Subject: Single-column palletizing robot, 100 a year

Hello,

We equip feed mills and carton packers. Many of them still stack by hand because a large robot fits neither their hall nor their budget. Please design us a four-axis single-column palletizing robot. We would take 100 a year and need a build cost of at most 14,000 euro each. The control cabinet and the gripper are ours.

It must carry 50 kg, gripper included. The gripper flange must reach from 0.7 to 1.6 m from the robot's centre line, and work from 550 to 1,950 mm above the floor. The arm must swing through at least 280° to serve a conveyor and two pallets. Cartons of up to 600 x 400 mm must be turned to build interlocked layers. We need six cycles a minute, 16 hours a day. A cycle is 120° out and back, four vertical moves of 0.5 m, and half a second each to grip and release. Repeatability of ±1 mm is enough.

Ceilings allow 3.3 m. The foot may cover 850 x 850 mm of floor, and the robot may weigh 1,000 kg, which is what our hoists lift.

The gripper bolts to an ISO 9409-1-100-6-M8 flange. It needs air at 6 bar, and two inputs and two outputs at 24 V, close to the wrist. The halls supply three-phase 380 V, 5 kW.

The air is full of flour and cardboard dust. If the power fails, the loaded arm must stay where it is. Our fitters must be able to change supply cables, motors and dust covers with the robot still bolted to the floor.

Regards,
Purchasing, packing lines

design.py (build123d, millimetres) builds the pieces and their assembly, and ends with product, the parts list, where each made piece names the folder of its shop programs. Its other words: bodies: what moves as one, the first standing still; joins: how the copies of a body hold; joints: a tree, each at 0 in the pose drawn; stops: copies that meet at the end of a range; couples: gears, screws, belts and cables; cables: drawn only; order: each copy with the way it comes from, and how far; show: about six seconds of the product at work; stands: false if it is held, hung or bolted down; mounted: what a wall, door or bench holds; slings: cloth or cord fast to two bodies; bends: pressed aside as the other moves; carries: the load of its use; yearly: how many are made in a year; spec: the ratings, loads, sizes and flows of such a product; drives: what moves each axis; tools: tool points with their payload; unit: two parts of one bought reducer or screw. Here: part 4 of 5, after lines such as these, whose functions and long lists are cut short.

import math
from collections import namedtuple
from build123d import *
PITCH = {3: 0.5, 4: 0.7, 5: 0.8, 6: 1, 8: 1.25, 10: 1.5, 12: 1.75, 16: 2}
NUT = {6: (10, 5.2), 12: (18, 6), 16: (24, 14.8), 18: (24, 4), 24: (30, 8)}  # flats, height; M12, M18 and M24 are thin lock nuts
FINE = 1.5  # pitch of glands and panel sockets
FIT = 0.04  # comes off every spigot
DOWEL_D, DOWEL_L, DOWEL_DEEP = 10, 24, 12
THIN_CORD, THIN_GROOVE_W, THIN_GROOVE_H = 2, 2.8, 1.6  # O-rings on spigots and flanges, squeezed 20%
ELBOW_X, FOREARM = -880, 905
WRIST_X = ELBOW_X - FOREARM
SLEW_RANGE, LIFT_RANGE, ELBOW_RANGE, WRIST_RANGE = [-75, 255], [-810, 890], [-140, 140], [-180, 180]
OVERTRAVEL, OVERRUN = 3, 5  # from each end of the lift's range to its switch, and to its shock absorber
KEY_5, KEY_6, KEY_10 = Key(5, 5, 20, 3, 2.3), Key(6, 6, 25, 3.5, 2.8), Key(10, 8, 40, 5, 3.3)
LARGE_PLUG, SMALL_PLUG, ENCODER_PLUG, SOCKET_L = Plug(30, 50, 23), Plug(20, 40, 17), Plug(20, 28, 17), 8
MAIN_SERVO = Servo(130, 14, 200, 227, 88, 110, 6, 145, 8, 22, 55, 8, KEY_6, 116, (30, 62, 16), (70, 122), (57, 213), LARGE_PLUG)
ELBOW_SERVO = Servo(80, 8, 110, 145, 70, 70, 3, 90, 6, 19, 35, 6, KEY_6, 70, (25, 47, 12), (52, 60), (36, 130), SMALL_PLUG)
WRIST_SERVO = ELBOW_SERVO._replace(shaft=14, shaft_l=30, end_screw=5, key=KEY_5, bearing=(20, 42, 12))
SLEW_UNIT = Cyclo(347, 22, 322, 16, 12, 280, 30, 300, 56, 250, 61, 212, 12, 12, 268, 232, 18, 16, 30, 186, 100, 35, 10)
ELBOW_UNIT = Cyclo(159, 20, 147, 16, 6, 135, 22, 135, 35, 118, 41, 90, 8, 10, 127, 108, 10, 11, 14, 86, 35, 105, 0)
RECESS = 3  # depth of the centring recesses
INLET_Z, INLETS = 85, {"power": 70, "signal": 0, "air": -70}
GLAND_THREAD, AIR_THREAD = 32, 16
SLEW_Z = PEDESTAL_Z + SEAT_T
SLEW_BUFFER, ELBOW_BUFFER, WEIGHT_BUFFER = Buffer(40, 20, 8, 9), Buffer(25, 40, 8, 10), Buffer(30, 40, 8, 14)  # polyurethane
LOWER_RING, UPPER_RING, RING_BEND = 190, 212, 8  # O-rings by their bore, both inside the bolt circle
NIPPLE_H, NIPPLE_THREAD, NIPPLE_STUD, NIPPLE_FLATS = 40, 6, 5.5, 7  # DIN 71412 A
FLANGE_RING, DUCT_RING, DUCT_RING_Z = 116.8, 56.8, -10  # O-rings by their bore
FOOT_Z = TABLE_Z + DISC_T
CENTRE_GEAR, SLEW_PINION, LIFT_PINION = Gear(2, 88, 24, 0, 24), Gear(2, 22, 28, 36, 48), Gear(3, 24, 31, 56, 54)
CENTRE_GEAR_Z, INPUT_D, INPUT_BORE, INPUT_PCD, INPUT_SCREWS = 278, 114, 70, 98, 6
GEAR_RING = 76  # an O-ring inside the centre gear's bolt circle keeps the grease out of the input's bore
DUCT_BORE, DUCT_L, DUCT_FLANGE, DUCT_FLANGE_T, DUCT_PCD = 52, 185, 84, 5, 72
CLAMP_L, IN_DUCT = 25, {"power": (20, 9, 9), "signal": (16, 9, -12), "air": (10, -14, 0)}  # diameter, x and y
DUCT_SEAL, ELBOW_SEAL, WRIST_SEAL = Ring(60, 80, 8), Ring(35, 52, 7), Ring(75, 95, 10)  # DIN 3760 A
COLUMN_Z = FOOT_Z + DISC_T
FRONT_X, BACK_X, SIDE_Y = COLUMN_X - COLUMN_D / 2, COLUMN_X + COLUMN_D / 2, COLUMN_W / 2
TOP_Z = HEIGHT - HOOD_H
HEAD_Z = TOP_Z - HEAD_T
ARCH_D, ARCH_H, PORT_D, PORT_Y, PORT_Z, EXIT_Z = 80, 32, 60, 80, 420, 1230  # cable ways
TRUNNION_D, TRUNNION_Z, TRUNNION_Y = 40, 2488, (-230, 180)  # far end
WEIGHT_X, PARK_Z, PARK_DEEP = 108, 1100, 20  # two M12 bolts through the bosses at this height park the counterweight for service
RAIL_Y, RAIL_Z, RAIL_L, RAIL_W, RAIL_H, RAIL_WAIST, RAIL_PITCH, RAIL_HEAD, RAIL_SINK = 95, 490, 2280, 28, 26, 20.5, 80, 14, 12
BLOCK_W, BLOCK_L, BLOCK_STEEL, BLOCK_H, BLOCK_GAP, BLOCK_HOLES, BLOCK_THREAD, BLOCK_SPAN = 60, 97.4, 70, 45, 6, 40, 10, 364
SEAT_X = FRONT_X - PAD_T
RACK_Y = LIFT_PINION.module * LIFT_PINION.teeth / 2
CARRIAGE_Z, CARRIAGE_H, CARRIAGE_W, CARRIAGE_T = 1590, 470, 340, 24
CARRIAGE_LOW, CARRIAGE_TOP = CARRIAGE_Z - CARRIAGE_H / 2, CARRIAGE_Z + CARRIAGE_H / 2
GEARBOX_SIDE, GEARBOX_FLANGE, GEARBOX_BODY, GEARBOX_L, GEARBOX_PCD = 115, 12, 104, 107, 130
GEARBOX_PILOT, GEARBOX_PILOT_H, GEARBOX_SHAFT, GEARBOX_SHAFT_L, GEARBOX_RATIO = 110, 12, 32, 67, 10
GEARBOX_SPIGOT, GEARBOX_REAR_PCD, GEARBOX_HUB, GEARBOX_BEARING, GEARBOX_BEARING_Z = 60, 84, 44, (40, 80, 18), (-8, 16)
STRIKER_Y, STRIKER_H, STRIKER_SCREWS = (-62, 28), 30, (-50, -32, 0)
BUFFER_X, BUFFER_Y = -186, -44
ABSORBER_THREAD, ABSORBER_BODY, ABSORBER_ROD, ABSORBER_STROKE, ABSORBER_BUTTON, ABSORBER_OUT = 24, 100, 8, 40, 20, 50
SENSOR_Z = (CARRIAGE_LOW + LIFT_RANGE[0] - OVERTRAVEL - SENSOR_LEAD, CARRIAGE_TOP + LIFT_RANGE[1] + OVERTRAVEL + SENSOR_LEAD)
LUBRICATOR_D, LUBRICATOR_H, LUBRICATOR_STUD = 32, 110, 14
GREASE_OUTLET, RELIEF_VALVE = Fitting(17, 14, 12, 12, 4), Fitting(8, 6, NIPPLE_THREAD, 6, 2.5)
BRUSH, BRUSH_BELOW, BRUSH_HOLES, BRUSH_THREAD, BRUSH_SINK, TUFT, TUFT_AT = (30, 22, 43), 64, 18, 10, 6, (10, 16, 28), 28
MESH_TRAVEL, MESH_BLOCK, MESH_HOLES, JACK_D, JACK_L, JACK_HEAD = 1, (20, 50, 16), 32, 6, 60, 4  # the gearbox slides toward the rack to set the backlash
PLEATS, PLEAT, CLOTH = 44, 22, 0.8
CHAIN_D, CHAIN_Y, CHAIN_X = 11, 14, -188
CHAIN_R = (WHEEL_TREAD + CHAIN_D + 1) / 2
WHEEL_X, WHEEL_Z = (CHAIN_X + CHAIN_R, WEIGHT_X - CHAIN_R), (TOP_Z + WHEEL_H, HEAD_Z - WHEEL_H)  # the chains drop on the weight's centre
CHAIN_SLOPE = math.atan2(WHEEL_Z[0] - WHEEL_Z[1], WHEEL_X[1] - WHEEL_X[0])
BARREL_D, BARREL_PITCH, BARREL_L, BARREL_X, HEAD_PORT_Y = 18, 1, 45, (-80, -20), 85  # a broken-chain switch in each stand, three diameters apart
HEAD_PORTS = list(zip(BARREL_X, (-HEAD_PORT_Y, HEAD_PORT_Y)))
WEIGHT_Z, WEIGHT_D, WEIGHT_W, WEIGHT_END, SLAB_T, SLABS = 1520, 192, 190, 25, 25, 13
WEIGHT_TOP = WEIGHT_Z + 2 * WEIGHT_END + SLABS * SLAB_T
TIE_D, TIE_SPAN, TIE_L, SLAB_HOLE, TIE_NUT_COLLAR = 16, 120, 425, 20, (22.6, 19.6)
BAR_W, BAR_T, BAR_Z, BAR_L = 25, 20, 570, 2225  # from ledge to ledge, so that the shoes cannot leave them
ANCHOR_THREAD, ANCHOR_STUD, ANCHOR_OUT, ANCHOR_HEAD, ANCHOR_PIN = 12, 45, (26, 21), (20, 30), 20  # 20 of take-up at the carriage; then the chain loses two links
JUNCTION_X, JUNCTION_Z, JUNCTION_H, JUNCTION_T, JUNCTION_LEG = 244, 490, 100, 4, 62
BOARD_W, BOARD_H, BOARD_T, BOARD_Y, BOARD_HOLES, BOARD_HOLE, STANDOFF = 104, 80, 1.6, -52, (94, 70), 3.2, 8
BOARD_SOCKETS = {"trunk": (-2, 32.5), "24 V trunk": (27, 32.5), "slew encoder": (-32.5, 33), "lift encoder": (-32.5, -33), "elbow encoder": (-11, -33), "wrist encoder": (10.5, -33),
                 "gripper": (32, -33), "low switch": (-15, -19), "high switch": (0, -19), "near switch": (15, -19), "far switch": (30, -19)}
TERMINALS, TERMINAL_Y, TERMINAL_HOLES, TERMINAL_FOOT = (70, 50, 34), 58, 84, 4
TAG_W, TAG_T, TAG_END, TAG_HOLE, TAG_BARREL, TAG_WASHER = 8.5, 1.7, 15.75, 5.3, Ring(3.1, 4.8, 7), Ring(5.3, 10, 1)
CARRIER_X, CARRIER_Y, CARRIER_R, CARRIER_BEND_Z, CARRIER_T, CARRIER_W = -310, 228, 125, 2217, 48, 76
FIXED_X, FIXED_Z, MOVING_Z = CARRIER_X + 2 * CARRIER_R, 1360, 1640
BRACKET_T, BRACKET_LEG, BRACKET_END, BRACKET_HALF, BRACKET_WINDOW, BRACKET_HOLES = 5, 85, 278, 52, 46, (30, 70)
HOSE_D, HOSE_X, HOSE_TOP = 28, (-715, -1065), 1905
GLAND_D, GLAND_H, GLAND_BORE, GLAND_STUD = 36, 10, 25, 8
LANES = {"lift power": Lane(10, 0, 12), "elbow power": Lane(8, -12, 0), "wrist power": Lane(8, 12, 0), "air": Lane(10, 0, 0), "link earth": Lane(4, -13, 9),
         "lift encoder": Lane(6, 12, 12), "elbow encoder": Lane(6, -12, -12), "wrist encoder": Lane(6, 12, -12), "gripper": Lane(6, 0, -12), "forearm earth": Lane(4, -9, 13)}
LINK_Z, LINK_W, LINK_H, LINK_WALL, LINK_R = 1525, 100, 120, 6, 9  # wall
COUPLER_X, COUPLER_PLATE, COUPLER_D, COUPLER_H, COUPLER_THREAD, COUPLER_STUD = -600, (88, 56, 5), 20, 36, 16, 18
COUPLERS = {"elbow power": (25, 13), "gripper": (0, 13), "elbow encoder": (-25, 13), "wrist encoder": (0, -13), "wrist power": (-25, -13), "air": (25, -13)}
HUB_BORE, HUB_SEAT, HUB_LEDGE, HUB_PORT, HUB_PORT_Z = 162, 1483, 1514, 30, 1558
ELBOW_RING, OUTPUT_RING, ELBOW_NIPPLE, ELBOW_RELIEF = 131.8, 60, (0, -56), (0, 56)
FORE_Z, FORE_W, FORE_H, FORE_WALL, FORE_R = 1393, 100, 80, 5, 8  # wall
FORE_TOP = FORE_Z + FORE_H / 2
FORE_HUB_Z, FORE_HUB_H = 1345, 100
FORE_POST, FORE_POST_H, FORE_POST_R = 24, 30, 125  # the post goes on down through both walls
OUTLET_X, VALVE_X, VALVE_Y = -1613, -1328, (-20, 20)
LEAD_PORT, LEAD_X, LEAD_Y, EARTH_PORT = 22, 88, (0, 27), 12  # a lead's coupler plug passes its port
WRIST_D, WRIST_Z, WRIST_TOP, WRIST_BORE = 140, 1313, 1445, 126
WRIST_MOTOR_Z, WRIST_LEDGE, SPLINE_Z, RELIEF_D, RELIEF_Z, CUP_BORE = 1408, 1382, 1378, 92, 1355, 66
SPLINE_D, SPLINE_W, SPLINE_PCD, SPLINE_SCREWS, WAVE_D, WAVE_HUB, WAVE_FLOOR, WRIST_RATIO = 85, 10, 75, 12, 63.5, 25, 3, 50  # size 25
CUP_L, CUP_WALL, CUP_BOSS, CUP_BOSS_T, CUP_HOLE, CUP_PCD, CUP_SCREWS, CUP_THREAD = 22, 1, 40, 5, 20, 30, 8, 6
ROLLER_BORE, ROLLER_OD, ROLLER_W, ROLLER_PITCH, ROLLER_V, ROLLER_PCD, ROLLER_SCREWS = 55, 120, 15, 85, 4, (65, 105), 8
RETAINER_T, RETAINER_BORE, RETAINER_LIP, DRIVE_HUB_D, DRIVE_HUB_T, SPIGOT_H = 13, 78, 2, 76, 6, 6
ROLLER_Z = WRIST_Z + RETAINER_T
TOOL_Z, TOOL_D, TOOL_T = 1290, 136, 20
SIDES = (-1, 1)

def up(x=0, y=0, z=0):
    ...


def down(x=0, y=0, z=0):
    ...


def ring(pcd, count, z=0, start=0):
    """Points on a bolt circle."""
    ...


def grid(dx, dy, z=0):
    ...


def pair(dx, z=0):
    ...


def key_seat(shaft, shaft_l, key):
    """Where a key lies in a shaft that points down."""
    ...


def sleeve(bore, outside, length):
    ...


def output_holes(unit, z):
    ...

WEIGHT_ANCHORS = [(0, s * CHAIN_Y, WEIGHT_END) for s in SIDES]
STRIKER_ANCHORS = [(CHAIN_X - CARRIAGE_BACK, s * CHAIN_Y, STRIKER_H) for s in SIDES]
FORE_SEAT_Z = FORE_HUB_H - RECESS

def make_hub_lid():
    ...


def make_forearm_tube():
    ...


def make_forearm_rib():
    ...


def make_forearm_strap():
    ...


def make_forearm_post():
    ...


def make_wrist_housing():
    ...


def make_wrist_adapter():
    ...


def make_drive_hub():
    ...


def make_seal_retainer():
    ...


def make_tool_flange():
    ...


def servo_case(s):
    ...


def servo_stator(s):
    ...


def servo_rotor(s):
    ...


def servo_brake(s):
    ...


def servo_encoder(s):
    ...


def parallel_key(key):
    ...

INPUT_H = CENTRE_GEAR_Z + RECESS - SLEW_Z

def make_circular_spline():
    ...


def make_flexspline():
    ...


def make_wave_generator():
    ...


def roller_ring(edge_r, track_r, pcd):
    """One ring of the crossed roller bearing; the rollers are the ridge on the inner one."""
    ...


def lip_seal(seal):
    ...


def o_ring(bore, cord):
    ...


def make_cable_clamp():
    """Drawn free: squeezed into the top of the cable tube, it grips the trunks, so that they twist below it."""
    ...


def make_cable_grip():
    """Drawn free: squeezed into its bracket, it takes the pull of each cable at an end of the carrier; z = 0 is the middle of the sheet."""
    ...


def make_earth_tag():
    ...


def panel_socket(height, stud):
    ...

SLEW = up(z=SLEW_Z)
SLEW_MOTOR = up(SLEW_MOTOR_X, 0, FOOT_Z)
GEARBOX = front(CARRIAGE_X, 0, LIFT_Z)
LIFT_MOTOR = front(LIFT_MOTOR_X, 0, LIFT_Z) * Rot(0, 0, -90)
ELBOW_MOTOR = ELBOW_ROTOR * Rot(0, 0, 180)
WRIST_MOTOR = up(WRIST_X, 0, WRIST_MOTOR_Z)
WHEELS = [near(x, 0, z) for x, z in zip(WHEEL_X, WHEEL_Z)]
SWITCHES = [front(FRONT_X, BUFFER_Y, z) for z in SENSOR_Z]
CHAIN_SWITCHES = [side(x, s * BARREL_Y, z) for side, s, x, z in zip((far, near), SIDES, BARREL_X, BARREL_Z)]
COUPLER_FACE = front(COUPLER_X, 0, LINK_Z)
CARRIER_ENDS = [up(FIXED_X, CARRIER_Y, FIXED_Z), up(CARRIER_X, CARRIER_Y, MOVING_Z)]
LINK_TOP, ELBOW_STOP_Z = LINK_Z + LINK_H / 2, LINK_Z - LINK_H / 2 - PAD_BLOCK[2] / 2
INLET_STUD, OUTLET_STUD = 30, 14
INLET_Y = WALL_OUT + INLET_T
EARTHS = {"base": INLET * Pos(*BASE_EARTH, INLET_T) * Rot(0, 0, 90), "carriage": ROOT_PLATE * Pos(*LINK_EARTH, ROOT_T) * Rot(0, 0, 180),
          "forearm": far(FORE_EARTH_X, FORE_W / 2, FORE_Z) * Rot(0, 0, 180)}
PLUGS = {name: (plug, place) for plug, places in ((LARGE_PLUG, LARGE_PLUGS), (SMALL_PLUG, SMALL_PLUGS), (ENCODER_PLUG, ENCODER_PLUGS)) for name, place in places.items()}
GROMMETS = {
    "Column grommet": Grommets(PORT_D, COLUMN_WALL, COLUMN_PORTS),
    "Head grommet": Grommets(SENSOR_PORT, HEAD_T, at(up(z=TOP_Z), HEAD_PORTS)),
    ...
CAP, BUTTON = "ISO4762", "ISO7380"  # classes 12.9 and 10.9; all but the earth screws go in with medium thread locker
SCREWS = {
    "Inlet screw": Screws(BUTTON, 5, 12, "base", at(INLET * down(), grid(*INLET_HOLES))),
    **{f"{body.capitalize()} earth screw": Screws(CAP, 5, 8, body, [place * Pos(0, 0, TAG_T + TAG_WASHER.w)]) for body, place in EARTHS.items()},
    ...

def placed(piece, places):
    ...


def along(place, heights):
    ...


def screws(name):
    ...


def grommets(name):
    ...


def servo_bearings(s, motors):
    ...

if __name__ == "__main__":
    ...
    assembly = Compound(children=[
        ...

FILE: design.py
        up(ELBOW_X, 0, FORE_HUB_Z + FORE_SEAT_Z - THIN_GROOVE_H / 2) * o_ring(OUTPUT_RING, THIN_CORD),  # Output O-ring-1
        down(ELBOW_X, 0, FORE_HUB_Z + RECESS) * make_hub_lid(),  # Hub lid-1
        up(WRIST_X, 0, FORE_Z) * make_forearm_tube(),  # Forearm tube-1
        *placed(make_forearm_rib(), [down(ELBOW_X, 0, FORE_Z), up(ELBOW_X, 0, FORE_Z)]),  # Forearm rib
        up(ELBOW_X, 0, FORE_HUB_Z) * make_forearm_strap(),  # Forearm strap-1
        up(ELBOW_X - FORE_POST_R, 0, FORE_TOP - FORE_H) * make_forearm_post(),  # Forearm post-1
        up(OUTLET_X, 0, FORE_TOP) * panel_socket(2, OUTLET_STUD),  # Gripper socket-1
        up(WRIST_X, 0, WRIST_Z) * make_wrist_housing(),  # Wrist housing-1
        up(WRIST_X, 0, WRIST_LEDGE) * make_wrist_adapter(),  # Wrist adapter-1
        WRIST_MOTOR * servo_case(WRIST_SERVO),  # Wrist servo case-1
        WRIST_MOTOR * servo_stator(WRIST_SERVO),  # Wrist servo stator-1
        WRIST_MOTOR * servo_rotor(WRIST_SERVO),  # Wrist servo rotor-1
        *servo_bearings(WRIST_SERVO, [WRIST_MOTOR]),  # Wrist servo bearing
        WRIST_MOTOR * servo_brake(WRIST_SERVO),  # Wrist servo brake-1
        WRIST_MOTOR * servo_encoder(WRIST_SERVO),  # Wrist servo encoder-1
        WRIST_MOTOR * key_seat(WRIST_SERVO.shaft, WRIST_SERVO.shaft_l, KEY_5) * parallel_key(KEY_5),  # Wrist key-1
        up(WRIST_X, 0, SPLINE_Z) * make_wave_generator(),  # Wave generator-1
        up(WRIST_X, 0, SPLINE_Z) * make_circular_spline(),  # Circular spline-1
        up(WRIST_X, 0, SPLINE_Z) * make_flexspline(),  # Flexspline-1
        up(WRIST_X, 0, ROLLER_Z + ROLLER_W) * make_drive_hub(),  # Drive hub-1
        up(WRIST_X, 0, ROLLER_Z) * roller_ring(ROLLER_OD / 2, ROLLER_PITCH / 2 + FIT, ROLLER_PCD[1]),  # Roller bearing outer ring-1
        up(WRIST_X, 0, ROLLER_Z) * roller_ring(ROLLER_BORE / 2, ROLLER_PITCH / 2 - FIT, ROLLER_PCD[0]),  # Roller bearing inner ring-1
        up(WRIST_X, 0, WRIST_Z) * make_seal_retainer(),  # Seal retainer-1
        up(WRIST_X, 0, WRIST_Z + RETAINER_LIP) * lip_seal(WRIST_SEAL),  # Wrist seal-1
        up(WRIST_X, 0, TOOL_Z) * make_tool_flange(),  # Tool flange-1

        up(z=FOOT_Z + DUCT_FLANGE_T) * make_cable_clamp(),  # Cable clamp-1
        *grommets("Column grommet"),  # Column grommet
        *placed(make_cable_grip(), [end * Pos(0, 0, -BRACKET_T / 2) * Rot(0, 180 * k, 0) for k, end in enumerate(CARRIER_ENDS)]),  # Cable grip
        *grommets("Head grommet"),  # Head grommet
        *grommets("Hub grommet"),  # Hub grommet
        *grommets("Link grommet"),  # Link grommet
        *grommets("Forearm grommet"),  # Forearm grommet
        *grommets("Earth grommet"),  # Earth grommet
        *placed(make_earth_tag(), EARTHS.values()),  # Earth tag
        *placed(sleeve(*TAG_WASHER), [place * Pos(0, 0, TAG_T) for place in EARTHS.values()]),  # Earth washer

        *screws("Inlet screw"),  # Inlet screw
        *screws("Base earth screw"),  # Base earth screw
        *screws("Carriage earth screw"),  # Carriage earth screw
        *screws("Forearm earth screw"),  # Forearm earth screw
        *screws("Slew case screw"),  # Slew case screw
        *screws("Centre gear screw"),  # Centre gear screw
        *screws("Turntable screw"),  # Turntable screw
        *screws("Cable tube screw"),  # Cable tube screw
        *screws("Lug screw"),  # Lug screw
        *screws("Foot screw"),  # Foot screw
        *screws("Slew motor screw"),  # Slew motor screw
        *screws("Slew pinion screw"),  # Slew pinion screw
        *screws("Rail screw"),  # Rail screw
        *screws("Rack screw"),  # Rack screw
        *screws("Guide screw"),  # Guide screw
        *screws("Switch screw"),  # Switch screw
        *screws("Tray screw"),  # Tray screw
        *screws("Column frame screw"),  # Column frame screw
        *screws("Column bracket screw"),  # Column bracket screw
        *screws("Fixed end screw"),  # Fixed end screw
        *screws("Board screw"),  # Board screw
        *screws("Terminal screw"),  # Terminal screw
        *screws("Cover screw"),  # Cover screw
        *screws("Hood screw"),  # Hood screw
        *screws("Hanger screw"),  # Hanger screw
        *screws("Shoe screw"),  # Shoe screw
        *screws("Block screw"),  # Block screw
        *screws("Striker screw"),  # Striker screw
        *screws("Cheek screw"),  # Cheek screw
        *screws("Carriage bracket screw"),  # Carriage bracket screw
        *screws("Moving end screw"),  # Moving end screw
        *screws("Carriage frame screw"),  # Carriage frame screw
        *screws("Gearbox screw"),  # Gearbox screw
        *screws("Mesh block screw"),  # Mesh block screw
        *screws("Brush screw"),  # Brush screw
        *screws("Lift pinion screw"),  # Lift pinion screw
        *screws("Lift adapter screw"),  # Lift adapter screw
        *screws("Lift motor screw"),  # Lift motor screw
        *screws("Root screw"),  # Root screw
        *screws("Link hatch screw"),  # Link hatch screw
        *screws("Elbow case screw"),  # Elbow case screw
        *screws("Elbow adapter screw"),  # Elbow adapter screw
        *screws("Elbow motor screw"),  # Elbow motor screw
        *screws("Forearm screw"),  # Forearm screw
        *screws("Lid screw"),  # Lid screw
        *screws("Forearm hatch screw"),  # Forearm hatch screw
        *screws("Valve screw"),  # Valve screw
        *screws("Roller bearing screw"),  # Roller bearing screw
        *screws("Spline screw"),  # Spline screw
        *screws("Wrist adapter screw"),  # Wrist adapter screw
        *screws("Wrist motor screw"),  # Wrist motor screw
        *screws("Wave generator screw"),  # Wave generator screw
        *screws("Drive hub screw"),  # Drive hub screw
        *screws("Flexspline screw"),  # Flexspline screw
    ])


# Cable ways

UP, DOWN, FRONT, REAR, NEAR, FAR = [0, 0, 1], [0, 0, -1], [-1, 0, 0], [1, 0, 0], [0, -1, 0], [0, 1, 0]
YELLOW, BLACK, MOTOR_BLACK, DARK_PLASTIC = "#f0a72e paint", "#3a3a3c paint", "#323335 paint", "#2c2d2f plastic"
IN_HOSE = {"air": (0, -6), "wrist power": (0, 7), "wrist encoder": (-7, 2), "gripper": (7, 2), "forearm earth": (-8, -5)}
SLACK_X, SLACK_Y, SLACK_Z = 190, -160, {"power": 50, "signal": 80, "air": 100}  # the loops in the pedestal
BEND, WIRE_X, IN_FOREARM = 60, JUNCTION_X + 19, FORE_Z - 22
TERMINAL_TOP, TERMINAL_LOW = (JUNCTION_Z + s * TERMINALS[1] / 2 for s in (1, -1))
SOCKET_AT = {name: (BOARD_Y + x, JUNCTION_Z + y) for name, (x, y) in BOARD_SOCKETS.items()}
OVER_MOTOR, TRUNK_Y = FOOT_Z + MAIN_SERVO.length + 19, 34  # under the counterweight's buffers, and beside its tie rods


def on(body, *points):
    return [[body, list(place), list(way)] for place, way in points]


def cable(d, *runs, finish="black rubber"):
    return {"d": d, "finish": finish, "through": [point for run in runs for point in run]}


def into_plug(body, name):
    plug, place = PLUGS[name]
    return on(body, ((place * Pos(plug.d, 0, plug.length - plug.d / 2)).position, -Plane(place).x_dir))


def earth_wire(body, *runs):
    place = EARTHS[body]
    return cable(4, *runs, on(body, ((place * Pos(TAG_END, 0, TAG_BARREL.od / 2)).position, -Plane(place).x_dir)), finish="#9ab82c rubber")


def through_slew(inlet):
    """From its socket round the pedestal and up the cable tube: laid straight at mid-range, 0.95 m of it take the twist of 165 degrees each way."""
    _, x, y = IN_DUCT[inlet]
    z = SLACK_Z[inlet]
    return (on("base", ((INLETS[inlet], INLET_Y - INLET_STUD, INLET_Z), NEAR), ((SLACK_X, -40, z), NEAR), ((SLACK_X / 2, SLACK_Y, z), FRONT), ((x, y - 70, z), FAR), ((x, y, z + 70), UP))
            + on("column", ((x, y, FOOT_Z - CLAMP_L), UP), ((x, y, COLUMN_Z), UP)))


def over_motor(y, end_y, end_z):
    return on("column", ((25, y, OVER_MOTOR - 70), UP), ((95, y, OVER_MOTOR), REAR), ((WIRE_X - 66, end_y, OVER_MOTOR), REAR), ((WIRE_X, end_y, end_z), DOWN))


def into_column(side, start, u, v):
    """From the junction along the slew motor into the column tube: power on the far side, signals on the near one."""
    lane = side * (PORT_Y + 8) + u
    return on("column", ((WIRE_X, *start), DOWN), ((WIRE_X - 50, side * PORT_Y + u, PORT_Z), FRONT),
              ((WIRE_X - 110, lane, PORT_Z + v), FRONT), ((BACK_X - 15, lane, PORT_Z + v), FRONT), ((FIXED_X + v, lane, PORT_Z + BEND), UP))


def carrier_loop(u, y, start=0):
    return (on("column", ((FIXED_X + u, y, FIXED_Z + start), UP))
            + on("carriage", ((FIXED_X + u, y, CARRIER_BEND_Z), UP), ((CARRIER_X + CARRIER_R, y, CARRIER_BEND_Z + CARRIER_R + u), FRONT),
                 ((CARRIER_X - u, y, CARRIER_BEND_Z), DOWN), ((CARRIER_X - u, y, MOVING_Z + start), DOWN)))


def to_carriage(name):
    _, u, v = LANES[name]
    if name == "air":
        start = through_slew("air")
    elif name in SOCKET_AT:
        start = into_column(-1, SOCKET_AT[name], u, v)
    else:
        start = into_column(1, (PORT_Y + u, TERMINAL_LOW), u, v)
    return (start + on("column", ((FIXED_X + u, 50 + v, EXIT_Z - BEND), UP), ((FIXED_X + u, 50 + BEND, EXIT_Z - v), FAR), ((FIXED_X + u, CARRIER_Y - 80, EXIT_Z - v), FAR))
            + carrier_loop(u, CARRIER_Y + v, -15))


def to_lift_motor(name):
    _, u, v = LANES[name]
    return to_carriage(name) + on("carriage", ((CARRIER_X - 45 - u, CARRIER_Y + v - 30, MOVING_Z - 65), (-1, -1, 0))) + into_plug("carriage", name)


def into_link(name):
    _, u, v = LANES[name]
    x, z = CARRIER_X - u, LINK_Z - v
    return to_carriage(name) + on("carriage", ((x, CARRIAGE_W / 2 - 10, z), NEAR), ((x, LINK_W / 2 - 4, z), NEAR), ((CARRIER_X - 46, u, z), FRONT))


def to_coupler(name):
    return into_link(name) + on("carriage", ((COUPLER_FACE * Pos(*COUPLERS[name], -COUPLER_STUD)).position, FRONT))


def from_coupler(name, out=0):
    return on("carriage", ((COUPLER_FACE * Pos(*COUPLERS[name], COUPLER_H + out)).position, FRONT))


def to_elbow_motor(name, z, rise):
    return (from_coupler(name) + from_coupler(name, BEND)
            + on("carriage", ((ELBOW_X + 95, 0, z), FRONT), ((ELBOW_X + 85, 0, z), FRONT), ((ELBOW_X + 54, 30, z + rise / 8), (-0.2, 1, 0.2)), ((ELBOW_X, 62, z + rise / 2), (-1, 0, rise / 120)))
            + into_plug("carriage", name))


def hose_arch(u, v, start):
    x0, x1 = HOSE_X[0] + u, HOSE_X[1] - u
    shoulder = HOSE_TOP - (HOSE_X[0] - HOSE_X[1]) / 2
    return (on("carriage", ((x0, v, LINK_TOP + start), UP), ((x0, v, shoulder), UP), (((x0 + x1) / 2, v, HOSE_TOP + u), FRONT))
            + on("forearm", ((x1, v, shoulder), DOWN), ((x1, v, FORE_TOP + start), DOWN)))


def into_forearm(name):
    u, v = IN_HOSE[name]
    start = from_coupler(name) if name in COUPLERS else into_link(name) + on("carriage", ((COUPLER_X, v, LINK_Z + COUPLER_PLATE[1] / 2 + 6), FRONT))
    return start + hose_arch(u, v, -GLAND_STUD) + on("forearm", ((HOSE_X[1] - 54, v, IN_FOREARM + u), FRONT))


def along_forearm(name, x, y, z):
    """Through the hose and the forearm, and up to a place in its top."""
    low = IN_FOREARM + IN_HOSE[name][0]
    return into_forearm(name) + on("forearm", ((x + z - low, y, low), FRONT), ((x, y, z), UP))


def to_switch(number, name):
    y = -PORT_Y + 8 * (number - 1)
    climb = [((FRONT_X + 38, y, z), UP) for z in (EXIT_Z, TRUNNION_Z + BEND)] if number else [((FRONT_X + 60, BUFFER_Y - 25, SENSOR_Z[0] - 15), (-1, 1, 1))]
    if number < len(SWITCHES):
        end = [(p.position, FRONT) for p in along(SWITCHES[number], (-12, 0))]
    else:
        k = number - len(SWITCHES)
        back = Plane(CHAIN_SWITCHES[k]).offset(-BARREL_L)
        end = [((*HEAD_PORTS[k], z), UP) for z in (HEAD_Z - BEND, TOP_Z)] + [(back.origin, back.z_dir)]
    return into_column(-1, SOCKET_AT[name], 8 * (number - 1), 0) + on("column", *climb, *end)


def chain_way(side):
    y, slope = side * CHAIN_Y, (math.cos(CHAIN_SLOPE), 0, -math.sin(CHAIN_SLOPE))
    span = [((x + CHAIN_R * math.sin(CHAIN_SLOPE), y, z + CHAIN_R * math.cos(CHAIN_SLOPE)), slope) for x, z in zip(WHEEL_X, WHEEL_Z)]
    return (on("carriage", ((CHAIN_X, y, CARRIAGE_TOP + ANCHOR_OUT[0] + ANCHOR_PIN), UP))
            + on("column", ((CHAIN_X, y, WHEEL_Z[0]), UP), ((WHEEL_X[0], y, WHEEL_Z[0] + CHAIN_R), REAR), *span, ((WEIGHT_X, y, WHEEL_Z[1]), DOWN))
            + on("counterweight", ((WEIGHT_X, y, WEIGHT_TOP + ANCHOR_OUT[1] + ANCHOR_PIN), DOWN)))


# Copies, bought units and steps of assembly

def copies(name, last, first=1):
    return [f"{name}-{k}" for k in range(first, last + 1)]


def ones(*names):
    return [f"{name}-1" for name in names]


def screws_on(body):
    return [copy for name, s in SCREWS.items() if s.body == body for copy in copies(name, len(s.places))]


def servo_fixed(kind, n=1):
    return [f"{kind} servo {part}-{n}" for part in ("case", "stator", "brake", "encoder")] + copies(f"{kind} servo bearing", 2 * n, 2 * n - 1)


def whole_servo(kind, n=1):
    return servo_fixed(kind, n) + [f"{kind} servo rotor-{n}"]


def cyclo_fixed(joint):
    return ones(f"{joint} reducer case", f"{joint} reducer seal") + copies(f"{joint} main bearing", 2)


def cyclo_output(joint):
    return ones(f"{joint} reducer carrier") + copies(f"{joint} cycloid disc", 2)


def whole_cyclo(joint):
    return cyclo_fixed(joint) + cyclo_output(joint) + ones(f"{joint} reducer input")


def made(material, finish, *names, **more):
    return {name: {"folder": name.lower().replace(" ", "_"), "material": material, "finish": finish, **more} for name in names}


def bought(name, material, finish, grams, threads=()):
    return {"bought": name, "material": material, "finish": finish, "grams": grams, **({"threads": list(threads)} if threads else {})}


def female(d, points, depth, pitch=None):
    return [{"male": False, "d": d, "pitch": pitch or PITCH[d], "from": [x, y, z], "to": [x, y, z - depth]} for x, y, z in points]


def male(d, length, pitch=None):
    return [{"male": True, "d": d, "pitch": pitch or PITCH[d], "from": [0, 0, 0], "to": [0, 0, -length]}]


def servo_pieces(kind, s, name, grams):
    sockets = [{"male": True, "d": plug.thread, "pitch": 1, "from": [r, 0, z], "to": [r + SOCKET_L, 0, z]} for (r, z), plug in ((s.power, s.plug), (s.signal, ENCODER_PLUG))]
    parts = [("case", "aluminium", MOTOR_BLACK, sockets), ("stator", "electrical steel", "copper", ()),
             ("rotor", "steel", "bright steel", female(s.end_screw, [(0, 0, -s.shaft_l)], -2.5 * s.end_screw)),
             ("bearing", "bearing steel", "ground steel", ()), ("brake", "steel", "zinc steel", ()), ("encoder", "PBT", "green plastic", ())]
    return {f"{kind} servo {part}": bought(name, material, finish, g, threads) for (part, material, finish, threads), g in zip(parts, grams)}


def cyclo_pieces(joint, u, name, finish, grams, input_threads=()):
    parts = [("reducer case", "alloy steel", finish, ()), ("reducer carrier", "alloy steel", "grey steel", female(u.out_screw, output_holes(u, u.out_h), 2 * u.out_screw + 2)),
             ("reducer input", "alloy steel", "bright steel", input_threads), ("main bearing", "bearing steel", "ground steel", ()),
             ("cycloid disc", "bearing steel", "bright steel", ()), ("reducer seal", "rubber NBR", "black rubber", ())]
    return {f"{joint} {part}": bought(name, material, look, g, threads) for (part, material, look, threads), g in zip(parts, grams)}


def shaft_seal(seal, grams):
    return bought(f"rotary shaft seal {seal.d} x {seal.od} x {seal.w}, type A, nbr", "rubber NBR", "black rubber", grams)


def buffer(b, finish, grams):
    return bought(f"polyurethane stop buffer {b.d} x {b.h}, 95 Shore A, stud M{b.thread} x {b.stud}", "polyurethane rubber", finish, grams, male(b.thread, b.stud))


def lock_nut(d, pitch, material, finish, grams):
    flats, height = NUT[d]
    return bought(f"thin lock nut M{d} x {pitch}, {flats} across flats", material, finish, grams, female(d, [(0, 0, height)], height, pitch))


def joined(kind, piece, *others):
    return [[piece, other, kind] for other in others]


def put(names, way=None, travel=0):
    step = {"put": [names] if isinstance(names, str) else names}
    return {**step, "from": way, "travel": travel} if way else step


def thread_in(names, *moves):
    return {"put": names, "path": [list(move) for move in moves]}


def put_pair(name, travel, first=1):
    return [put(f"{name}-{first}", NEAR, travel), put(f"{name}-{first + 1}", FAR, travel)]


def put_along(name, places, travel, first=1):
    """Each copy goes in along its own axis."""
    ways = {}
    for k, place in enumerate(places, first):
        ways.setdefault(tuple(round(v) for v in Plane(place).z_dir), []).append(f"{name}-{k}")
    return [put(names, list(way), travel) for way, names in ways.items()]


def drive_in(*names):
    return [step for name in names for step in put_along(name, SCREWS[name].places, SCREWS[name].length + 100)]


def group(name, *steps):
    return {"group": name, "steps": list(steps)}


def earth_steps(n, body):
    return [*[step for name in ("Earth tag", "Earth washer") for step in put_along(name, [EARTHS[body]], 60, n)], *drive_in(f"{body.capitalize()} earth screw")]


def shoe_steps(n, seat):
    return [group(f"shoe {n}", put(f"Guide shoe-{n}"), put(copies("Shoe sleeve", 2 * n, 2 * n - 1), list(seat.z_dir), 30)),
            thread_in([f"@shoe {n}"], seat.z_dir * 30, seat.y_dir * -BAR_T, [200, 0, 0])]


def wheel_group(n):
    bearings = [put([f"Wheel bearing {ring_name} ring-{k}" for ring_name in ("inner", "outer")], way, 40) for k, way in ((2 * n - 1, FAR), (2 * n, NEAR))]
    return group(f"wheel {n}", put(f"Chain wheel-{n}"), *bearings)


RAIL_SET = f"profile rail and carriage 30, standard, {RAIL_L} long, 38.7 kN"
SLEW_REDUCER = f"sealed single-stage cycloidal reducer with its own hollow eccentric input shaft and bearings, {SLEW_UNIT.ratio} to 1, 1960 N m, tilt 8820 N m"
ELBOW_REDUCER = f"single-stage cycloidal reducer with its own keyed eccentric input shaft, {ELBOW_UNIT.ratio} to 1, 412 N m, tilt 1660 N m"
GREASE_BRUSH = "felt lubricating brush for open gears, 28 wide, with a push-in port for 4 mm tube"
GEARBOX_UNIT = f"planetary gearbox 115, {GEARBOX_RATIO} to 1, 230 N m"
WAVE_SET = f"strain wave reducer, cup component set 25, {WRIST_RATIO} to 1, 39 N m, hub bored 14, boss drilled for {CUP_SCREWS} x M{CUP_THREAD}"
ROLLER_BEARING = "crossed roller bearing 55 x 120 x 15 with through holes, static 29.5 kN"
ORIGIN = [(0, 0, 0)]

product = {
    "name": "Single-column palletizing robot, four axes, 50 kg",
    "yearly": 100,
    "pieces": {
        **made("mild steel S235", BLACK, "Floor plate", "Pedestal wall", "Inlet wall", "Inlet plate", "Corner plate", "Pedestal top", "Seat ring", "Weight slab"),
        **made("structural steel S355", BLACK, "Stop post"),
        **made("mild steel S235", BLACK, "Weight end plate", threads=female(ANCHOR_THREAD, WEIGHT_ANCHORS, WEIGHT_END)),
        **made("mild steel S235", YELLOW, "Side plate", "Foot rib", "Weight ledge", "Lashing boss", "Buffer shelf", "Junction bracket", "Head plate", "Wheel stand", "Wheel hanger",
               "Pad filler", "Bellows tray", "Column bracket", "Carriage bracket", "Carriage cheek", "Mesh block", "Top rib", "Link rib", "Coupler plate", "Elbow stop", "Forearm rib", "Forearm strap"),
        **made("mild steel S235", "bright steel", "Guide bar"),
        **made("structural steel S355", YELLOW, "Gear housing", "Turntable", "Foot disc", "Column tube", "Rail pad", "Rack pad", "Lifting bar", "Carriage plate",
               "Root plate", "Link tube", "Elbow hub", "Forearm hub", "Forearm tube", "Wrist housing", "Slew lug", "Forearm post"),
        **made("steel DC01", YELLOW, "Rear cover", "Motor cover", "Motor cover side", "Hood", "Hood side", "Bellows guide", "Bellows frame", "Hub lid", "Hatch cover"),
        **made("steel C45", "blackened steel", "Cable tube", "End washer", "Chain wheel", "Wheel axle", "Drive hub", "Seal retainer"),
        **made("steel C45", "blackened steel", "Striker block", threads=female(ANCHOR_THREAD, STRIKER_ANCHORS, STRIKER_H)),
        **made("steel C45", YELLOW, "Tool flange"),
        **made("case-hardening steel 16MnCr5", "steel", "Centre gear", "Slew pinion", "Lift pinion"),
        **made("aluminium 6061-T6", YELLOW, "Lift adapter"),
        **made("aluminium 6061-T6", "black anodised aluminium", "Elbow adapter", "Wrist adapter"),
        **made("acetal (POM)", "white plastic", "Guide shoe"),
        **made("FR4", "green plastic", "Junction board"),
        **servo_pieces("Main", MAIN_SERVO, "AC servo motor 130, 400 V, 2 kW, 6.4 N m, 3000 rpm, 24 V brake 16 N m, absolute encoder", (2100, 4300, 2300, 200, 1300, 100)),
        **servo_pieces("Elbow", ELBOW_SERVO, "AC servo motor 80, 400 V, 750 W, 2.4 N m, 3000 rpm, 24 V brake 3.2 N m, absolute encoder", (750, 950, 800, 80, 320, 60)),
        **servo_pieces("Wrist", WRIST_SERVO, "AC servo motor 80, 400 V, 400 W, 1.27 N m, 3000 rpm, 24 V brake 2.5 N m, absolute encoder", (750, 850, 600, 70, 320, 60)),
        **cyclo_pieces("Slew", SLEW_UNIT, SLEW_REDUCER, YELLOW, (11900, 16600, 4600, 1900, 4200, 60), female(6, ring(INPUT_PCD, INPUT_SCREWS, INPUT_H), 14)),
        "Slew lower seal": bought(SLEW_REDUCER, "rubber NBR", "black rubber", 100),
        "Slew input seal": bought(SLEW_REDUCER, "rubber NBR", "black rubber", 30),
        **cyclo_pieces("Elbow", ELBOW_UNIT, ELBOW_REDUCER, "grey steel", (1700, 2600, 600, 250, 600, 25)),
        "Lift gearbox case": bought(GEARBOX_UNIT, "alloy steel", YELLOW, 3900, female(6, ring(GEARBOX_REAR_PCD, 4, GEARBOX_L), 16)),

        "Lift gearbox output": bought(GEARBOX_UNIT, "alloy steel", "bright steel", 1800, female(8, [(0, 0, -GEARBOX_SHAFT_L)], -20)),
        "Lift gearbox sun": bought(GEARBOX_UNIT, "alloy steel", "bright steel", 600),
        "Lift gearbox bearing": bought(GEARBOX_UNIT, "bearing steel", "ground steel", 400),
        "Wave generator": bought(WAVE_SET, "bearing steel", "bright steel", 180),
        "Circular spline": bought(WAVE_SET, "cast iron", "grey steel", 180),
        "Flexspline": bought(WAVE_SET, "alloy steel", "bright steel", 84),
        "Roller bearing outer ring": bought(ROLLER_BEARING, "bearing steel", "ground steel", 631),
        "Roller bearing inner ring": bought(ROLLER_BEARING, "bearing steel", "ground steel", 369),
        "Rail": bought(RAIL_SET, "bearing steel", "ground steel", 10180),
        "Rail block": bought(RAIL_SET, "bearing steel", "ground steel", 880, female(8, grid(BLOCK_HOLES, BLOCK_HOLES, BLOCK_H), BLOCK_THREAD)),
        "Rack": bought("gear rack, module 3, 30 x 29, hardened and ground", "steel C45", "blackened steel", 10820),
        "Wheel bearing inner ring": {"bought": "BEARING 6004"},
        "Wheel bearing outer ring": {"bought": "BEARING 6004"},
        "Wheel spacer": bought("spacer ring 20 x 26 x 4", "steel", "zinc steel", 7),
        "Shoe sleeve": bought("flanged compression limiter sleeve 8.4 x 14 x 15, for M8", "steel", "zinc steel", 15.7),
        "Cable clamp": bought("slit rubber cable clamp bush 52, for cables of 20, 16 and 10", "rubber", "black rubber", 45),
        "Cable grip": bought("slit rubber strain relief grommet 46, for ten cables of 4 to 10", "rubber", "black rubber", 22),
        "Earth tag": bought("bare ring terminal 4 mm2, M5", "copper, tinned", "tin", 1.4),
        "Earth washer": bought("serrated lock washer DIN 6798 A 5.3", "spring steel", "zinc steel", 0.4),
        **{name: bought(f"{'slit' if g.bore else 'open'} rubber grommet for a hole of {g.d} in a wall of {g.wall}", "rubber", "black rubber", round(g.d / 6)) for name, g in GROMMETS.items()},
        "Circlip": bought("shaft circlip DIN 471 20 x 1.2, groove 19 x 1.3", "spring steel", "blackened spring steel", 1.3),
        "Chain anchor": bought("leaf chain anchor bolt M12 with pin, for LL0644", "alloy steel", "zinc steel", 88, male(ANCHOR_THREAD, ANCHOR_STUD)),
        "Anchor nut": {"bought": "ISO4035 M12"},
        "Jack screw": {"bought": f"ISO4017 M{JACK_D}x{JACK_L}"},
        "Jack nut": {"bought": f"ISO4032 M{JACK_D}"},
        "Buffer nut": lock_nut(ABSORBER_THREAD, FINE, "steel", "blackened steel", 20),
        "Switch nut": lock_nut(BARREL_D, BARREL_PITCH, "brass", "nickel", 8),
        "Tie rod": {"bought": f"ROD M16x{TIE_L}"},
        "Tie nut": {"bought": "ISO7040 M16"},
        "Dowel": bought(f"hardened locating pin {DOWEL_D} x {DOWEL_L}, shank m6, round tapered head {DOWEL_D - FIT}", "alloy steel", "ground steel", 14.3),
        "Diamond pin": bought(f"hardened locating pin {DOWEL_D} x {DOWEL_L}, shank m6, diamond tapered head {DOWEL_D - FIT}", "alloy steel", "ground steel", 12.2),
        "Motor key": bought("parallel key DIN 6885 A 6 x 6 x 25", "steel C45", "bright steel", 6.7),
        "Pinion key": bought("parallel key DIN 6885 A 10 x 8 x 40", "steel C45", "bright steel", 24),
        "Wrist key": bought("parallel key DIN 6885 A 5 x 5 x 20", "steel C45", "bright steel", 3.7),
        "Lower O-ring": {"bought": f"ORING {LOWER_RING}x{THIN_CORD}"},
        "Upper O-ring": bought(f"nitrile O-ring {UPPER_RING} x {THIN_CORD}, as it lies in its groove", "rubber NBR", "black rubber", 2.6),
        "Centre gear O-ring": {"bought": f"ORING {GEAR_RING}x{THIN_CORD}"},
        "Output O-ring": {"bought": f"ORING {OUTPUT_RING}x{THIN_CORD}"},
        "Elbow O-ring": {"bought": f"ORING {ELBOW_RING}x{THIN_CORD}"},
        "Flange O-ring": {"bought": f"ORING {FLANGE_RING}x{THIN_CORD}"},
        "Cable tube O-ring": {"bought": f"ORING {DUCT_RING}x{THIN_CORD}"},
        "Cable tube seal": shaft_seal(DUCT_SEAL, 25),
        "Elbow input seal": shaft_seal(ELBOW_SEAL, 14),
        "Wrist seal": shaft_seal(WRIST_SEAL, 40),
        "Grease nipple": bought("grease nipple M6, DIN 71412 A, straight", "zinc steel", "zinc steel", 3.1, male(NIPPLE_THREAD, NIPPLE_STUD)),
        "Lubricator": bought("single-point lubricator 60 ml, gas driven, stud M12", "PA6", "white plastic", 110, male(ANCHOR_THREAD, LUBRICATOR_STUD)),
        "Grease outlet": bought("tube connector M12 for a 4 mm grease line", "brass", "brass", 35, male(GREASE_OUTLET.thread, GREASE_OUTLET.stud)),
        "Brush holder": bought(GREASE_BRUSH, "aluminium", "aluminium", 74, female(5, pair(BRUSH_HOLES), BRUSH_THREAD)),
        "Brush tuft": bought(GREASE_BRUSH, "wool felt", "grey felt", 1.6),
        "Relief valve": bought("grease relief fitting M6, opens at 0.3 bar", "zinc steel", "zinc steel", 3.5, male(RELIEF_VALVE.thread, RELIEF_VALVE.stud)),
        "Slew buffer": buffer(SLEW_BUFFER, "black rubber", 50),
        "Elbow buffer": buffer(ELBOW_BUFFER, "#e0a030 rubber", 34),
        "Weight buffer": buffer(WEIGHT_BUFFER, "black rubber", 48),
        "Lift buffer": bought(f"hydraulic shock absorber M{ABSORBER_THREAD} x {FINE}, stroke {ABSORBER_STROKE}, 390 J", "steel", "blackened steel", 350, male(ABSORBER_THREAD, ABSORBER_BODY, FINE)),
        "Lower bellows": bought(f"pleated bellows 338 x 63, {PLEATS} folds, closed 105, open 1950", "fabric", "#333437 plastic", 700),
        "Upper bellows": bought(f"pleated bellows 338 x 63, {PLEATS} folds, closed 105, open 1950", "fabric", "#333437 plastic", 700),
        "Carrier end": bought("end bracket for enclosed cable carrier 48 x 76", "PA6-GF30", DARK_PLASTIC, 65),
        "Hose gland": bought("divisible conduit gland M32 x 1.5 for 28 mm slit hose", "PA6", DARK_PLASTIC, 8, male(GLAND_THREAD, GLAND_STUD, FINE)),
        "Power socket": bought("keyed panel connector M32, 21 poles, 630 V, 20 A", "zinc", "nickel", 140, male(GLAND_THREAD, INLET_STUD, FINE)),
        "Signal socket": bought("keyed panel connector M32, 32 poles, 60 V, 4 A", "zinc", "nickel", 120, male(GLAND_THREAD, INLET_STUD, FINE)),
        "Gripper socket": bought("keyed hybrid panel connector M32, 6 poles 24 V 2 A and one air port", "PA6", DARK_PLASTIC, 20, male(GLAND_THREAD, OUTLET_STUD, FINE)),
        "Air inlet": bought("push-in bulkhead fitting M16 for 10 mm tube", "brass", "nickel", 50, male(AIR_THREAD, INLET_STUD, FINE)),
        "Air coupler": bought("push-in bulkhead union M16 for 10 mm tube", "brass", "nickel", 70, male(COUPLER_THREAD, COUPLER_STUD, FINE)),
        "Cable coupler": bought("coded panel socket M16 with its straight plug, 7 poles, 630 V, 9 A", "zinc", "nickel", 55, male(COUPLER_THREAD, COUPLER_STUD, FINE)),
        "Large plug": bought("keyed angled plug M23, 6 poles, 630 V, 28 A", "zinc", MOTOR_BLACK, 120, female(LARGE_PLUG.thread, ORIGIN, -SOCKET_L - 2, 1)),
        "Small plug": bought("keyed angled plug M17, 7 poles, 630 V, 9 A", "zinc", MOTOR_BLACK, 45, female(SMALL_PLUG.thread, ORIGIN, -SOCKET_L - 2, 1)),
        "Encoder plug": bought("keyed angled plug M17, short, 7 poles, 60 V, 3.6 A", "zinc", MOTOR_BLACK, 32, female(ENCODER_PLUG.thread, ORIGIN, -SOCKET_L - 2, 1)),
        "Overtravel switch": bought("inductive proximity sensor 40 x 26 x 12, 24 V, PNP, normally closed, 8 mm", "PBT", "black plastic", 40),
        "Chain switch": bought("inductive proximity sensor M18 x 1, flush, 24 V, PNP, normally open, 8 mm", "brass", "nickel", 45, male(BARREL_D, BARREL_L, BARREL_PITCH)),
        "Terminal block": bought("double-deck terminal block, 24 poles with earth foot, 4 mm2, 630 V, 32 A", "PA6", "grey plastic", 220),
        "Standoff": bought("male-female hexagon standoff M3 x 8 + 5, brass", "brass", "brass", 1.7, male(3, 5) + female(3, [(0, 0, STANDOFF)], 6)),
        **{name: {"bought": f"{s.standard} M{s.d}x{s.length}", "finish": "blackened steel" if s.standard == CAP else "yellow zinc steel"} for name, s in SCREWS.items()},
    },
    "bodies": {
        "base": ["Floor plate-1"],
        "column": [*cyclo_output("Slew"), *servo_fixed("Main"), *screws_on("column"),
                   *ones("Gear housing", "Lower O-ring", "Upper O-ring", "Grease nipple", "Slew lug", "Turntable", "Cable tube", "Large plug", "Encoder plug", "Foot disc", "Column tube",
                         "Rail pad", "Rack pad", "Lifting bar", "Junction bracket", "Head plate", "Rack", "Junction board", "Terminal block", "Rear cover", "Motor cover", "Hood",
                         "Bellows tray", "Lower bellows", "Upper bellows", "Column bracket", "Carrier end", "Cable clamp", "Cable grip",
                         "Relief valve", "Cable tube O-ring", "Flange O-ring", "Slew input seal"),
                   *[c for name in ("Side plate", "Guide bar", "Buffer shelf", "Wheel stand", "Rail", "Lift buffer", "Wheel axle", "Motor cover side", "Hood side", "Bellows guide", "Bellows frame",
                                    "Overtravel switch", "Chain switch", "Head grommet", "Wheel hanger", "Buffer nut", "Switch nut", "Dowel", "Diamond pin") for c in copies(name, 2)],
                   *[c for name in ("Weight ledge", "Lashing boss", "Standoff", "Wheel bearing inner ring", "Wheel spacer", "Circlip", "Pad filler") for c in copies(name, 4)],
                   *copies("Foot rib", 6), *copies("Weight buffer", 8), *copies("Column grommet", 3), "Diamond pin-4"],
        "slew input": [*ones("Slew reducer input", "Centre gear", "Centre gear O-ring", "Cable tube seal"), *screws_on("slew input")],
        "slew rotor": [*ones("Main servo rotor", "Motor key", "Slew pinion", "End washer"), *screws_on("slew rotor")],
        "carriage": [*copies("Rail block", 4), *servo_fixed("Main", 2), *servo_fixed("Elbow"), *cyclo_fixed("Elbow"), *screws_on("carriage"),
                     *ones("Carriage plate", "Carriage bracket", "Lubricator", "Lift gearbox case", "Lift adapter", "Root plate", "Link tube", "Elbow hub", "Elbow stop",
                           "Elbow adapter", "Elbow input seal", "Hose gland", "Grease outlet", "Small plug", "Link grommet", "Hub grommet",
                           "Mesh block", "Jack screw", "Jack nut", "Brush holder", "Brush tuft", "Coupler plate", "Air coupler", "Hatch cover"),
                     *[c for name in ("Carriage cheek", "Striker block", "Chain anchor", "Anchor nut", "Lift gearbox bearing", "Top rib", "Elbow buffer", "Elbow O-ring") for c in copies(name, 2)],
                     *copies("Link rib", 6), *copies("Bellows frame", 4, 3), *copies("Dowel", 5, 3), *copies("Encoder plug", 3, 2), *copies("Grease nipple", 6, 2), *copies("Cable coupler", 5),
                     "Diamond pin-3", "Large plug-2", "Carrier end-2", "Relief valve-2", "Cable grip-2", "Earth tag-2", "Earth washer-2"],
        "lift pinion": [*ones("Lift gearbox output", "Pinion key", "Lift pinion"), "End washer-2", *screws_on("lift pinion")],
        "lift rotor": ["Main servo rotor-2", "Motor key-2", "Lift gearbox sun-1"],
        "counterweight": [*copies("Weight end plate", 2), *copies("Weight slab", SLABS), *copies("Tie rod", 2), *copies("Tie nut", 4), *copies("Guide shoe", 4), *copies("Shoe sleeve", 8),
                          *copies("Chain anchor", 4, 3), *copies("Anchor nut", 4, 3), *screws_on("counterweight")],
        "front wheel": ["Chain wheel-1", *copies("Wheel bearing outer ring", 2)],
        "rear wheel": ["Chain wheel-2", *copies("Wheel bearing outer ring", 4, 3)],
        "forearm": [*cyclo_output("Elbow"), *servo_fixed("Wrist"), *screws_on("forearm"), *copies("Forearm rib", 2), "Small plug-2", "Encoder plug-4", "Diamond pin-5", "Hose gland-2",
                    *copies("Forearm grommet", 2), "Hatch cover-2", "Flange O-ring-2", "Earth tag-3", "Earth washer-3",
                    *ones("Forearm hub", "Hub lid", "Forearm tube", "Forearm strap", "Forearm post", "Gripper socket", "Wrist housing", "Wrist adapter",
                          "Circular spline", "Roller bearing outer ring", "Seal retainer", "Wrist seal", "Output O-ring", "Earth grommet")],
        "elbow rotor": ["Elbow servo rotor-1", "Motor key-3", "Elbow reducer input-1"],
        "flange": [*ones("Tool flange", "Drive hub", "Flexspline", "Roller bearing inner ring"), *screws_on("flange")],
        "wrist rotor": [*ones("Wrist servo rotor", "Wrist key", "Wave generator"), *screws_on("wrist rotor")],
    },
    "joins": [  # MAG fillets, but TIG on the two covers; base, column and links are stress relieved before their seats are cut
        *[j for plate in ones("Floor plate", "Pedestal top") for j in joined("weld", plate, "Inlet wall-1", *copies("Pedestal wall", 3), *copies("Corner plate", 4))],
        *joined("weld", "Pedestal top-1", "Seat ring-1", "Stop post-1"),
        *joined("weld", "Foot disc-1", "Column tube-1", *copies("Side plate", 2), *copies("Foot rib", 6)),
        *joined("weld", "Column tube-1", *ones("Rail pad", "Rack pad", "Lifting bar", "Head plate"), "Lashing boss-2", *copies("Side plate", 2), *copies("Buffer shelf", 2),
                *copies("Foot rib", 2), *copies("Foot rib", 5, 4), *copies("Pad filler", 4)),
        *joined("weld", "Side plate-1", "Guide bar-1", "Foot rib-3", "Junction bracket-1", "Lashing boss-1", "Lashing boss-3", "Weight ledge-2", "Weight ledge-3"),
        *joined("weld", "Side plate-2", "Guide bar-2", "Foot rib-6", "Junction bracket-1", "Lashing boss-4", "Weight ledge-1", "Weight ledge-4"),
        *joined("weld", "Head plate-1", *copies("Side plate", 2), *copies("Wheel stand", 2)),
        *joined("weld", "Hood-1", *copies("Hood side", 2)),
        *joined("weld", "Motor cover-1", *copies("Motor cover side", 2)),
        *[j for piece in ones("Root plate", "Link tube") for j in joined("weld", piece, *copies("Top rib", 2), *copies("Link rib", 6))],
        *joined("weld", "Link tube-1", *ones("Root plate", "Elbow hub", "Elbow stop", "Coupler plate")),
        *[j for piece in ones("Forearm hub", "Forearm tube") for j in joined("weld", piece, "Forearm strap-1", *copies("Forearm rib", 2))],
        *joined("weld", "Forearm tube-1", *ones("Forearm hub", "Wrist housing", "Forearm post")),
        *joined("press", "Gear housing-1", "Dowel-1", "Diamond pin-1", "Diamond pin-4"),
        *joined("press", "Turntable-1", "Dowel-2", "Diamond pin-2"),
        *joined("press", "Carriage plate-1", *copies("Dowel", 5, 3), "Diamond pin-3"),
        *joined("press", "Forearm hub-1", "Diamond pin-5"),
        *joined("press", "Chain wheel-1", *copies("Wheel bearing outer ring", 2)),
        *joined("press", "Chain wheel-2", *copies("Wheel bearing outer ring", 4, 3)),
        *[j for n in (1, 2) for j in joined("snap", f"Wheel axle-{n}", *copies("Circlip", 2 * n, 2 * n - 1))],
        ["Cable tube seal-1", "Centre gear-1", "press"], ["Elbow input seal-1", "Elbow adapter-1", "press"], ["Wrist seal-1", "Seal retainer-1", "press"],
        ["Cable clamp-1", "Cable tube-1", "press"], ["Cable grip-1", "Column bracket-1", "press"], ["Cable grip-2", "Carriage bracket-1", "press"],
        ["Brush tuft-1", "Brush holder-1", "glue"],
        # glued-on hook-and-loop tape: the bellows peel off their frames to bare screws, rail blocks, switches and lubricator
        *joined("glue", "Lower bellows-1", "Bellows frame-1", "Bellows frame-3"),
        *joined("glue", "Upper bellows-1", "Bellows frame-2", "Bellows frame-4"),
    ],
    "joints": [
        {"name": "slew", "type": "hinge", "on": "base", "moves": "column", "at": [0, 0, SLEW_Z], "axis": UP, "range": SLEW_RANGE},
        {"name": "lift", "type": "slide", "on": "column", "moves": "carriage", "at": [SEAT_X, 0, CARRIAGE_Z], "axis": UP, "range": LIFT_RANGE},
        {"name": "elbow", "type": "hinge", "on": "carriage", "moves": "forearm", "at": [ELBOW_X, 0, HUB_SEAT], "axis": UP, "range": ELBOW_RANGE},
        {"name": "wrist", "type": "hinge", "on": "forearm", "moves": "flange", "at": [WRIST_X, 0, ROLLER_Z], "axis": UP, "range": WRIST_RANGE},
        {"name": "counterweight", "type": "slide", "on": "column", "moves": "counterweight", "at": [WEIGHT_X, 0, WEIGHT_Z], "axis": DOWN, "range": LIFT_RANGE},
        *[{"name": name, "type": "hinge", "on": body, "moves": name, "at": list(place.position), "axis": axis} for name, body, place, axis in (
            ("slew input", "column", SLEW, UP), ("slew rotor", "column", SLEW_MOTOR, UP), ("lift pinion", "carriage", GEARBOX, FRONT), ("lift rotor", "carriage", LIFT_MOTOR, FRONT),
            ("front wheel", "column", WHEELS[0], FAR), ("rear wheel", "column", WHEELS[1], FAR), ("elbow rotor", "carriage", ELBOW_MOTOR, UP), ("wrist rotor", "forearm", WRIST_MOTOR, UP))],
    ],
    # The ranges are the controller's. Slew and elbow end 1 and 5 degrees before their buffers; the wrist has no stop.
    # Past its range the lift opens a switch, and a shock absorber stops it from full speed; the counterweight has buffers of its own.
    "stops": [{"joint": "lift", "at": end + s * OVERRUN, "between": [f"Striker block-{n}", f"Lift buffer-{n}"]} for n, s, end in zip((1, 2), SIDES, LIFT_RANGE)],
    "bends": [["Brush tuft-1", "Lift pinion-1"]],
    "couples": [
        {"follows": "slew input", "drive": "slew", "ratio": -SLEW_UNIT.ratio - 1, "between": ones("Slew reducer input", "Slew cycloid disc"), "unit": True},  # seen from the output, which the motor rides on
        {"follows": "slew rotor", "drive": "slew input", "ratio": -CENTRE_GEAR.teeth / SLEW_PINION.teeth, "between": ones("Slew pinion", "Centre gear")},
        {"follows": "lift pinion", "drive": "lift", "ratio": math.degrees(1 / RACK_Y), "between": ones("Lift pinion", "Rack")},
        {"follows": "lift rotor", "drive": "lift pinion", "ratio": GEARBOX_RATIO, "between": ones("Lift gearbox sun", "Lift gearbox output"), "unit": True},
        {"follows": "counterweight", "drive": "lift", "ratio": 1, "cable": True},  # the chains turn the two idle wheels too
        {"follows": "elbow rotor", "drive": "elbow", "ratio": -ELBOW_UNIT.ratio, "between": ones("Elbow reducer input", "Elbow cycloid disc"), "unit": True},
        {"follows": "wrist rotor", "drive": "wrist", "ratio": -WRIST_RATIO, "between": ones("Wave generator", "Flexspline"), "unit": True},
    ],
    # Motor torque x ratio x 0.8 (lift 0.9); the wrist is limited by its reducer.
    # The servo drives limit the peak motor torque to 17 N m at the slew, 12 at the lift, 4.9 at the elbow and 2.4 at the wrist, for the sake of reducers and shock absorbers.
    "drives": [
        {"joint": "slew", "by": ["Main servo stator-1", "Main servo rotor-1"], "rated": 700, "peak": 1960, "speed": 90, "brake": True},
        {"joint": "lift", "by": ["Main servo stator-2", "Main servo rotor-2"], "rated": 1600, "peak": 3000, "speed": 1000, "brake": True},
        {"joint": "elbow", "by": ones("Elbow servo stator", "Elbow servo rotor"), "rated": 200, "peak": 412, "speed": 150, "brake": True},
        {"joint": "wrist", "by": ones("Wrist servo stator", "Wrist servo rotor"), "rated": 39, "peak": 98, "speed": 250, "brake": True},
    ],
    "tools": [{"on": "Tool flange-1", "at": [WRIST_X, 0, TOOL_Z], "payload_kg": 50}],
    "carries": [{"on": ["Tool flange-1"], "newtons": 490}],
    "slings": [["Lower bellows-1", "column", "carriage"], ["Upper bellows-1", "column", "carriage"]],  # pleated cloth that folds with the lift and never comes taut
    # Supply: a cabinet of its own (3 x 380 V, 5 kW, 16 A) holds the four servo drives, the 24 V 10 A supply, the stop button and the safety relay.
    # Its two-channel stop brakes the axes, removes the drives' torque and drops the four brakes. A 16 A breaker guards the supply, and each drive its motor against overload.
    # Power socket > power trunk > terminal block > one cable to each motor's plug (U, V, W, earth and the 24 V brake pair):
    #   slew and lift, drives 1 and 2: 6 A, limited to 16 and 11 A peak, on 1.5 mm2, brake 1 A; elbow, drive 3: 2.6 A, limited to 5.3 A peak, and wrist, drive 4: 1.5 A, limited to 2.8 A peak, on 0.75 mm2, brake 0.5 A.
    #   Earth, on 4 mm2 and bare seats: the base from the power socket, the column by the terminal block's foot, inner link and forearm each by a wire from there.
    # Signal socket > signal trunk > junction board > one cable to each encoder's plug (5 V 0.2 A, 0 V, RS-485 and screen, each kept apart back to its own drive;
    #   3.6 V from the board's cell behind a fuse and a diode, with its own return), to the two overtravel switches and the two broken-chain switches
    #   (24 V 10 mA, inputs of the safety relay) and to the gripper socket (24 V 1 A, two outputs, two inputs). No net of the board touches the frame.
    # Air inlet > 10 mm tube at 6 bar > gripper socket.
    # The leads of elbow, wrist and gripper, and the air tube, part at the couplers in the inner link.
    "cables": [
        cable(IN_DUCT["power"][0], through_slew("power"), over_motor(TRUNK_Y, TERMINAL_Y, TERMINAL_TOP), finish="orange rubber"),
        cable(IN_DUCT["signal"][0], through_slew("signal"), over_motor(-TRUNK_Y, *SOCKET_AT["trunk"]), finish="green rubber"),
        cable(10, on("column", ((WIRE_X, 88, TERMINAL_TOP), UP), ((WIRE_X - 36, 92, TERMINAL_TOP + 38), FRONT), ((WIRE_X - 72, 96, TERMINAL_TOP), DOWN)), into_plug("column", "slew power"), finish="orange rubber"),
        cable(6, on("column", ((WIRE_X, *SOCKET_AT["slew encoder"]), UP), ((WIRE_X - 30, -PORT_Y, JUNCTION_Z + JUNCTION_H / 2 + 12), FRONT)), into_plug("column", "slew encoder"), finish="green rubber"),
        *[cable(LANES[name].d, to_lift_motor(name)) for name in ("lift power", "lift encoder")],
        *[cable(LANES[name].d, to_coupler(name), finish="blue plastic" if name == "air" else "black rubber") for name in COUPLERS],
        cable(LANES["elbow power"].d, to_elbow_motor("elbow power", HUB_PORT_Z - 5, 35)),
        cable(LANES["elbow encoder"].d, to_elbow_motor("elbow encoder", HUB_PORT_Z + 5, 100)),
        *[cable(LANES[name].d, along_forearm(name, WRIST_X + LEAD_X, y, FORE_TOP - 10), into_plug("forearm", name)) for name, y in zip(("wrist power", "wrist encoder"), LEAD_Y)],
        cable(LANES["gripper"].d, along_forearm("gripper", OUTLET_X, 7, FORE_TOP - OUTLET_STUD)),
        cable(LANES["air"].d, along_forearm("air", OUTLET_X, -6, FORE_TOP - OUTLET_STUD), finish="blue plastic"),
        *[cable(4, to_switch(k, f"{name} switch")) for k, name in enumerate(("low", "high", "near", "far"))],
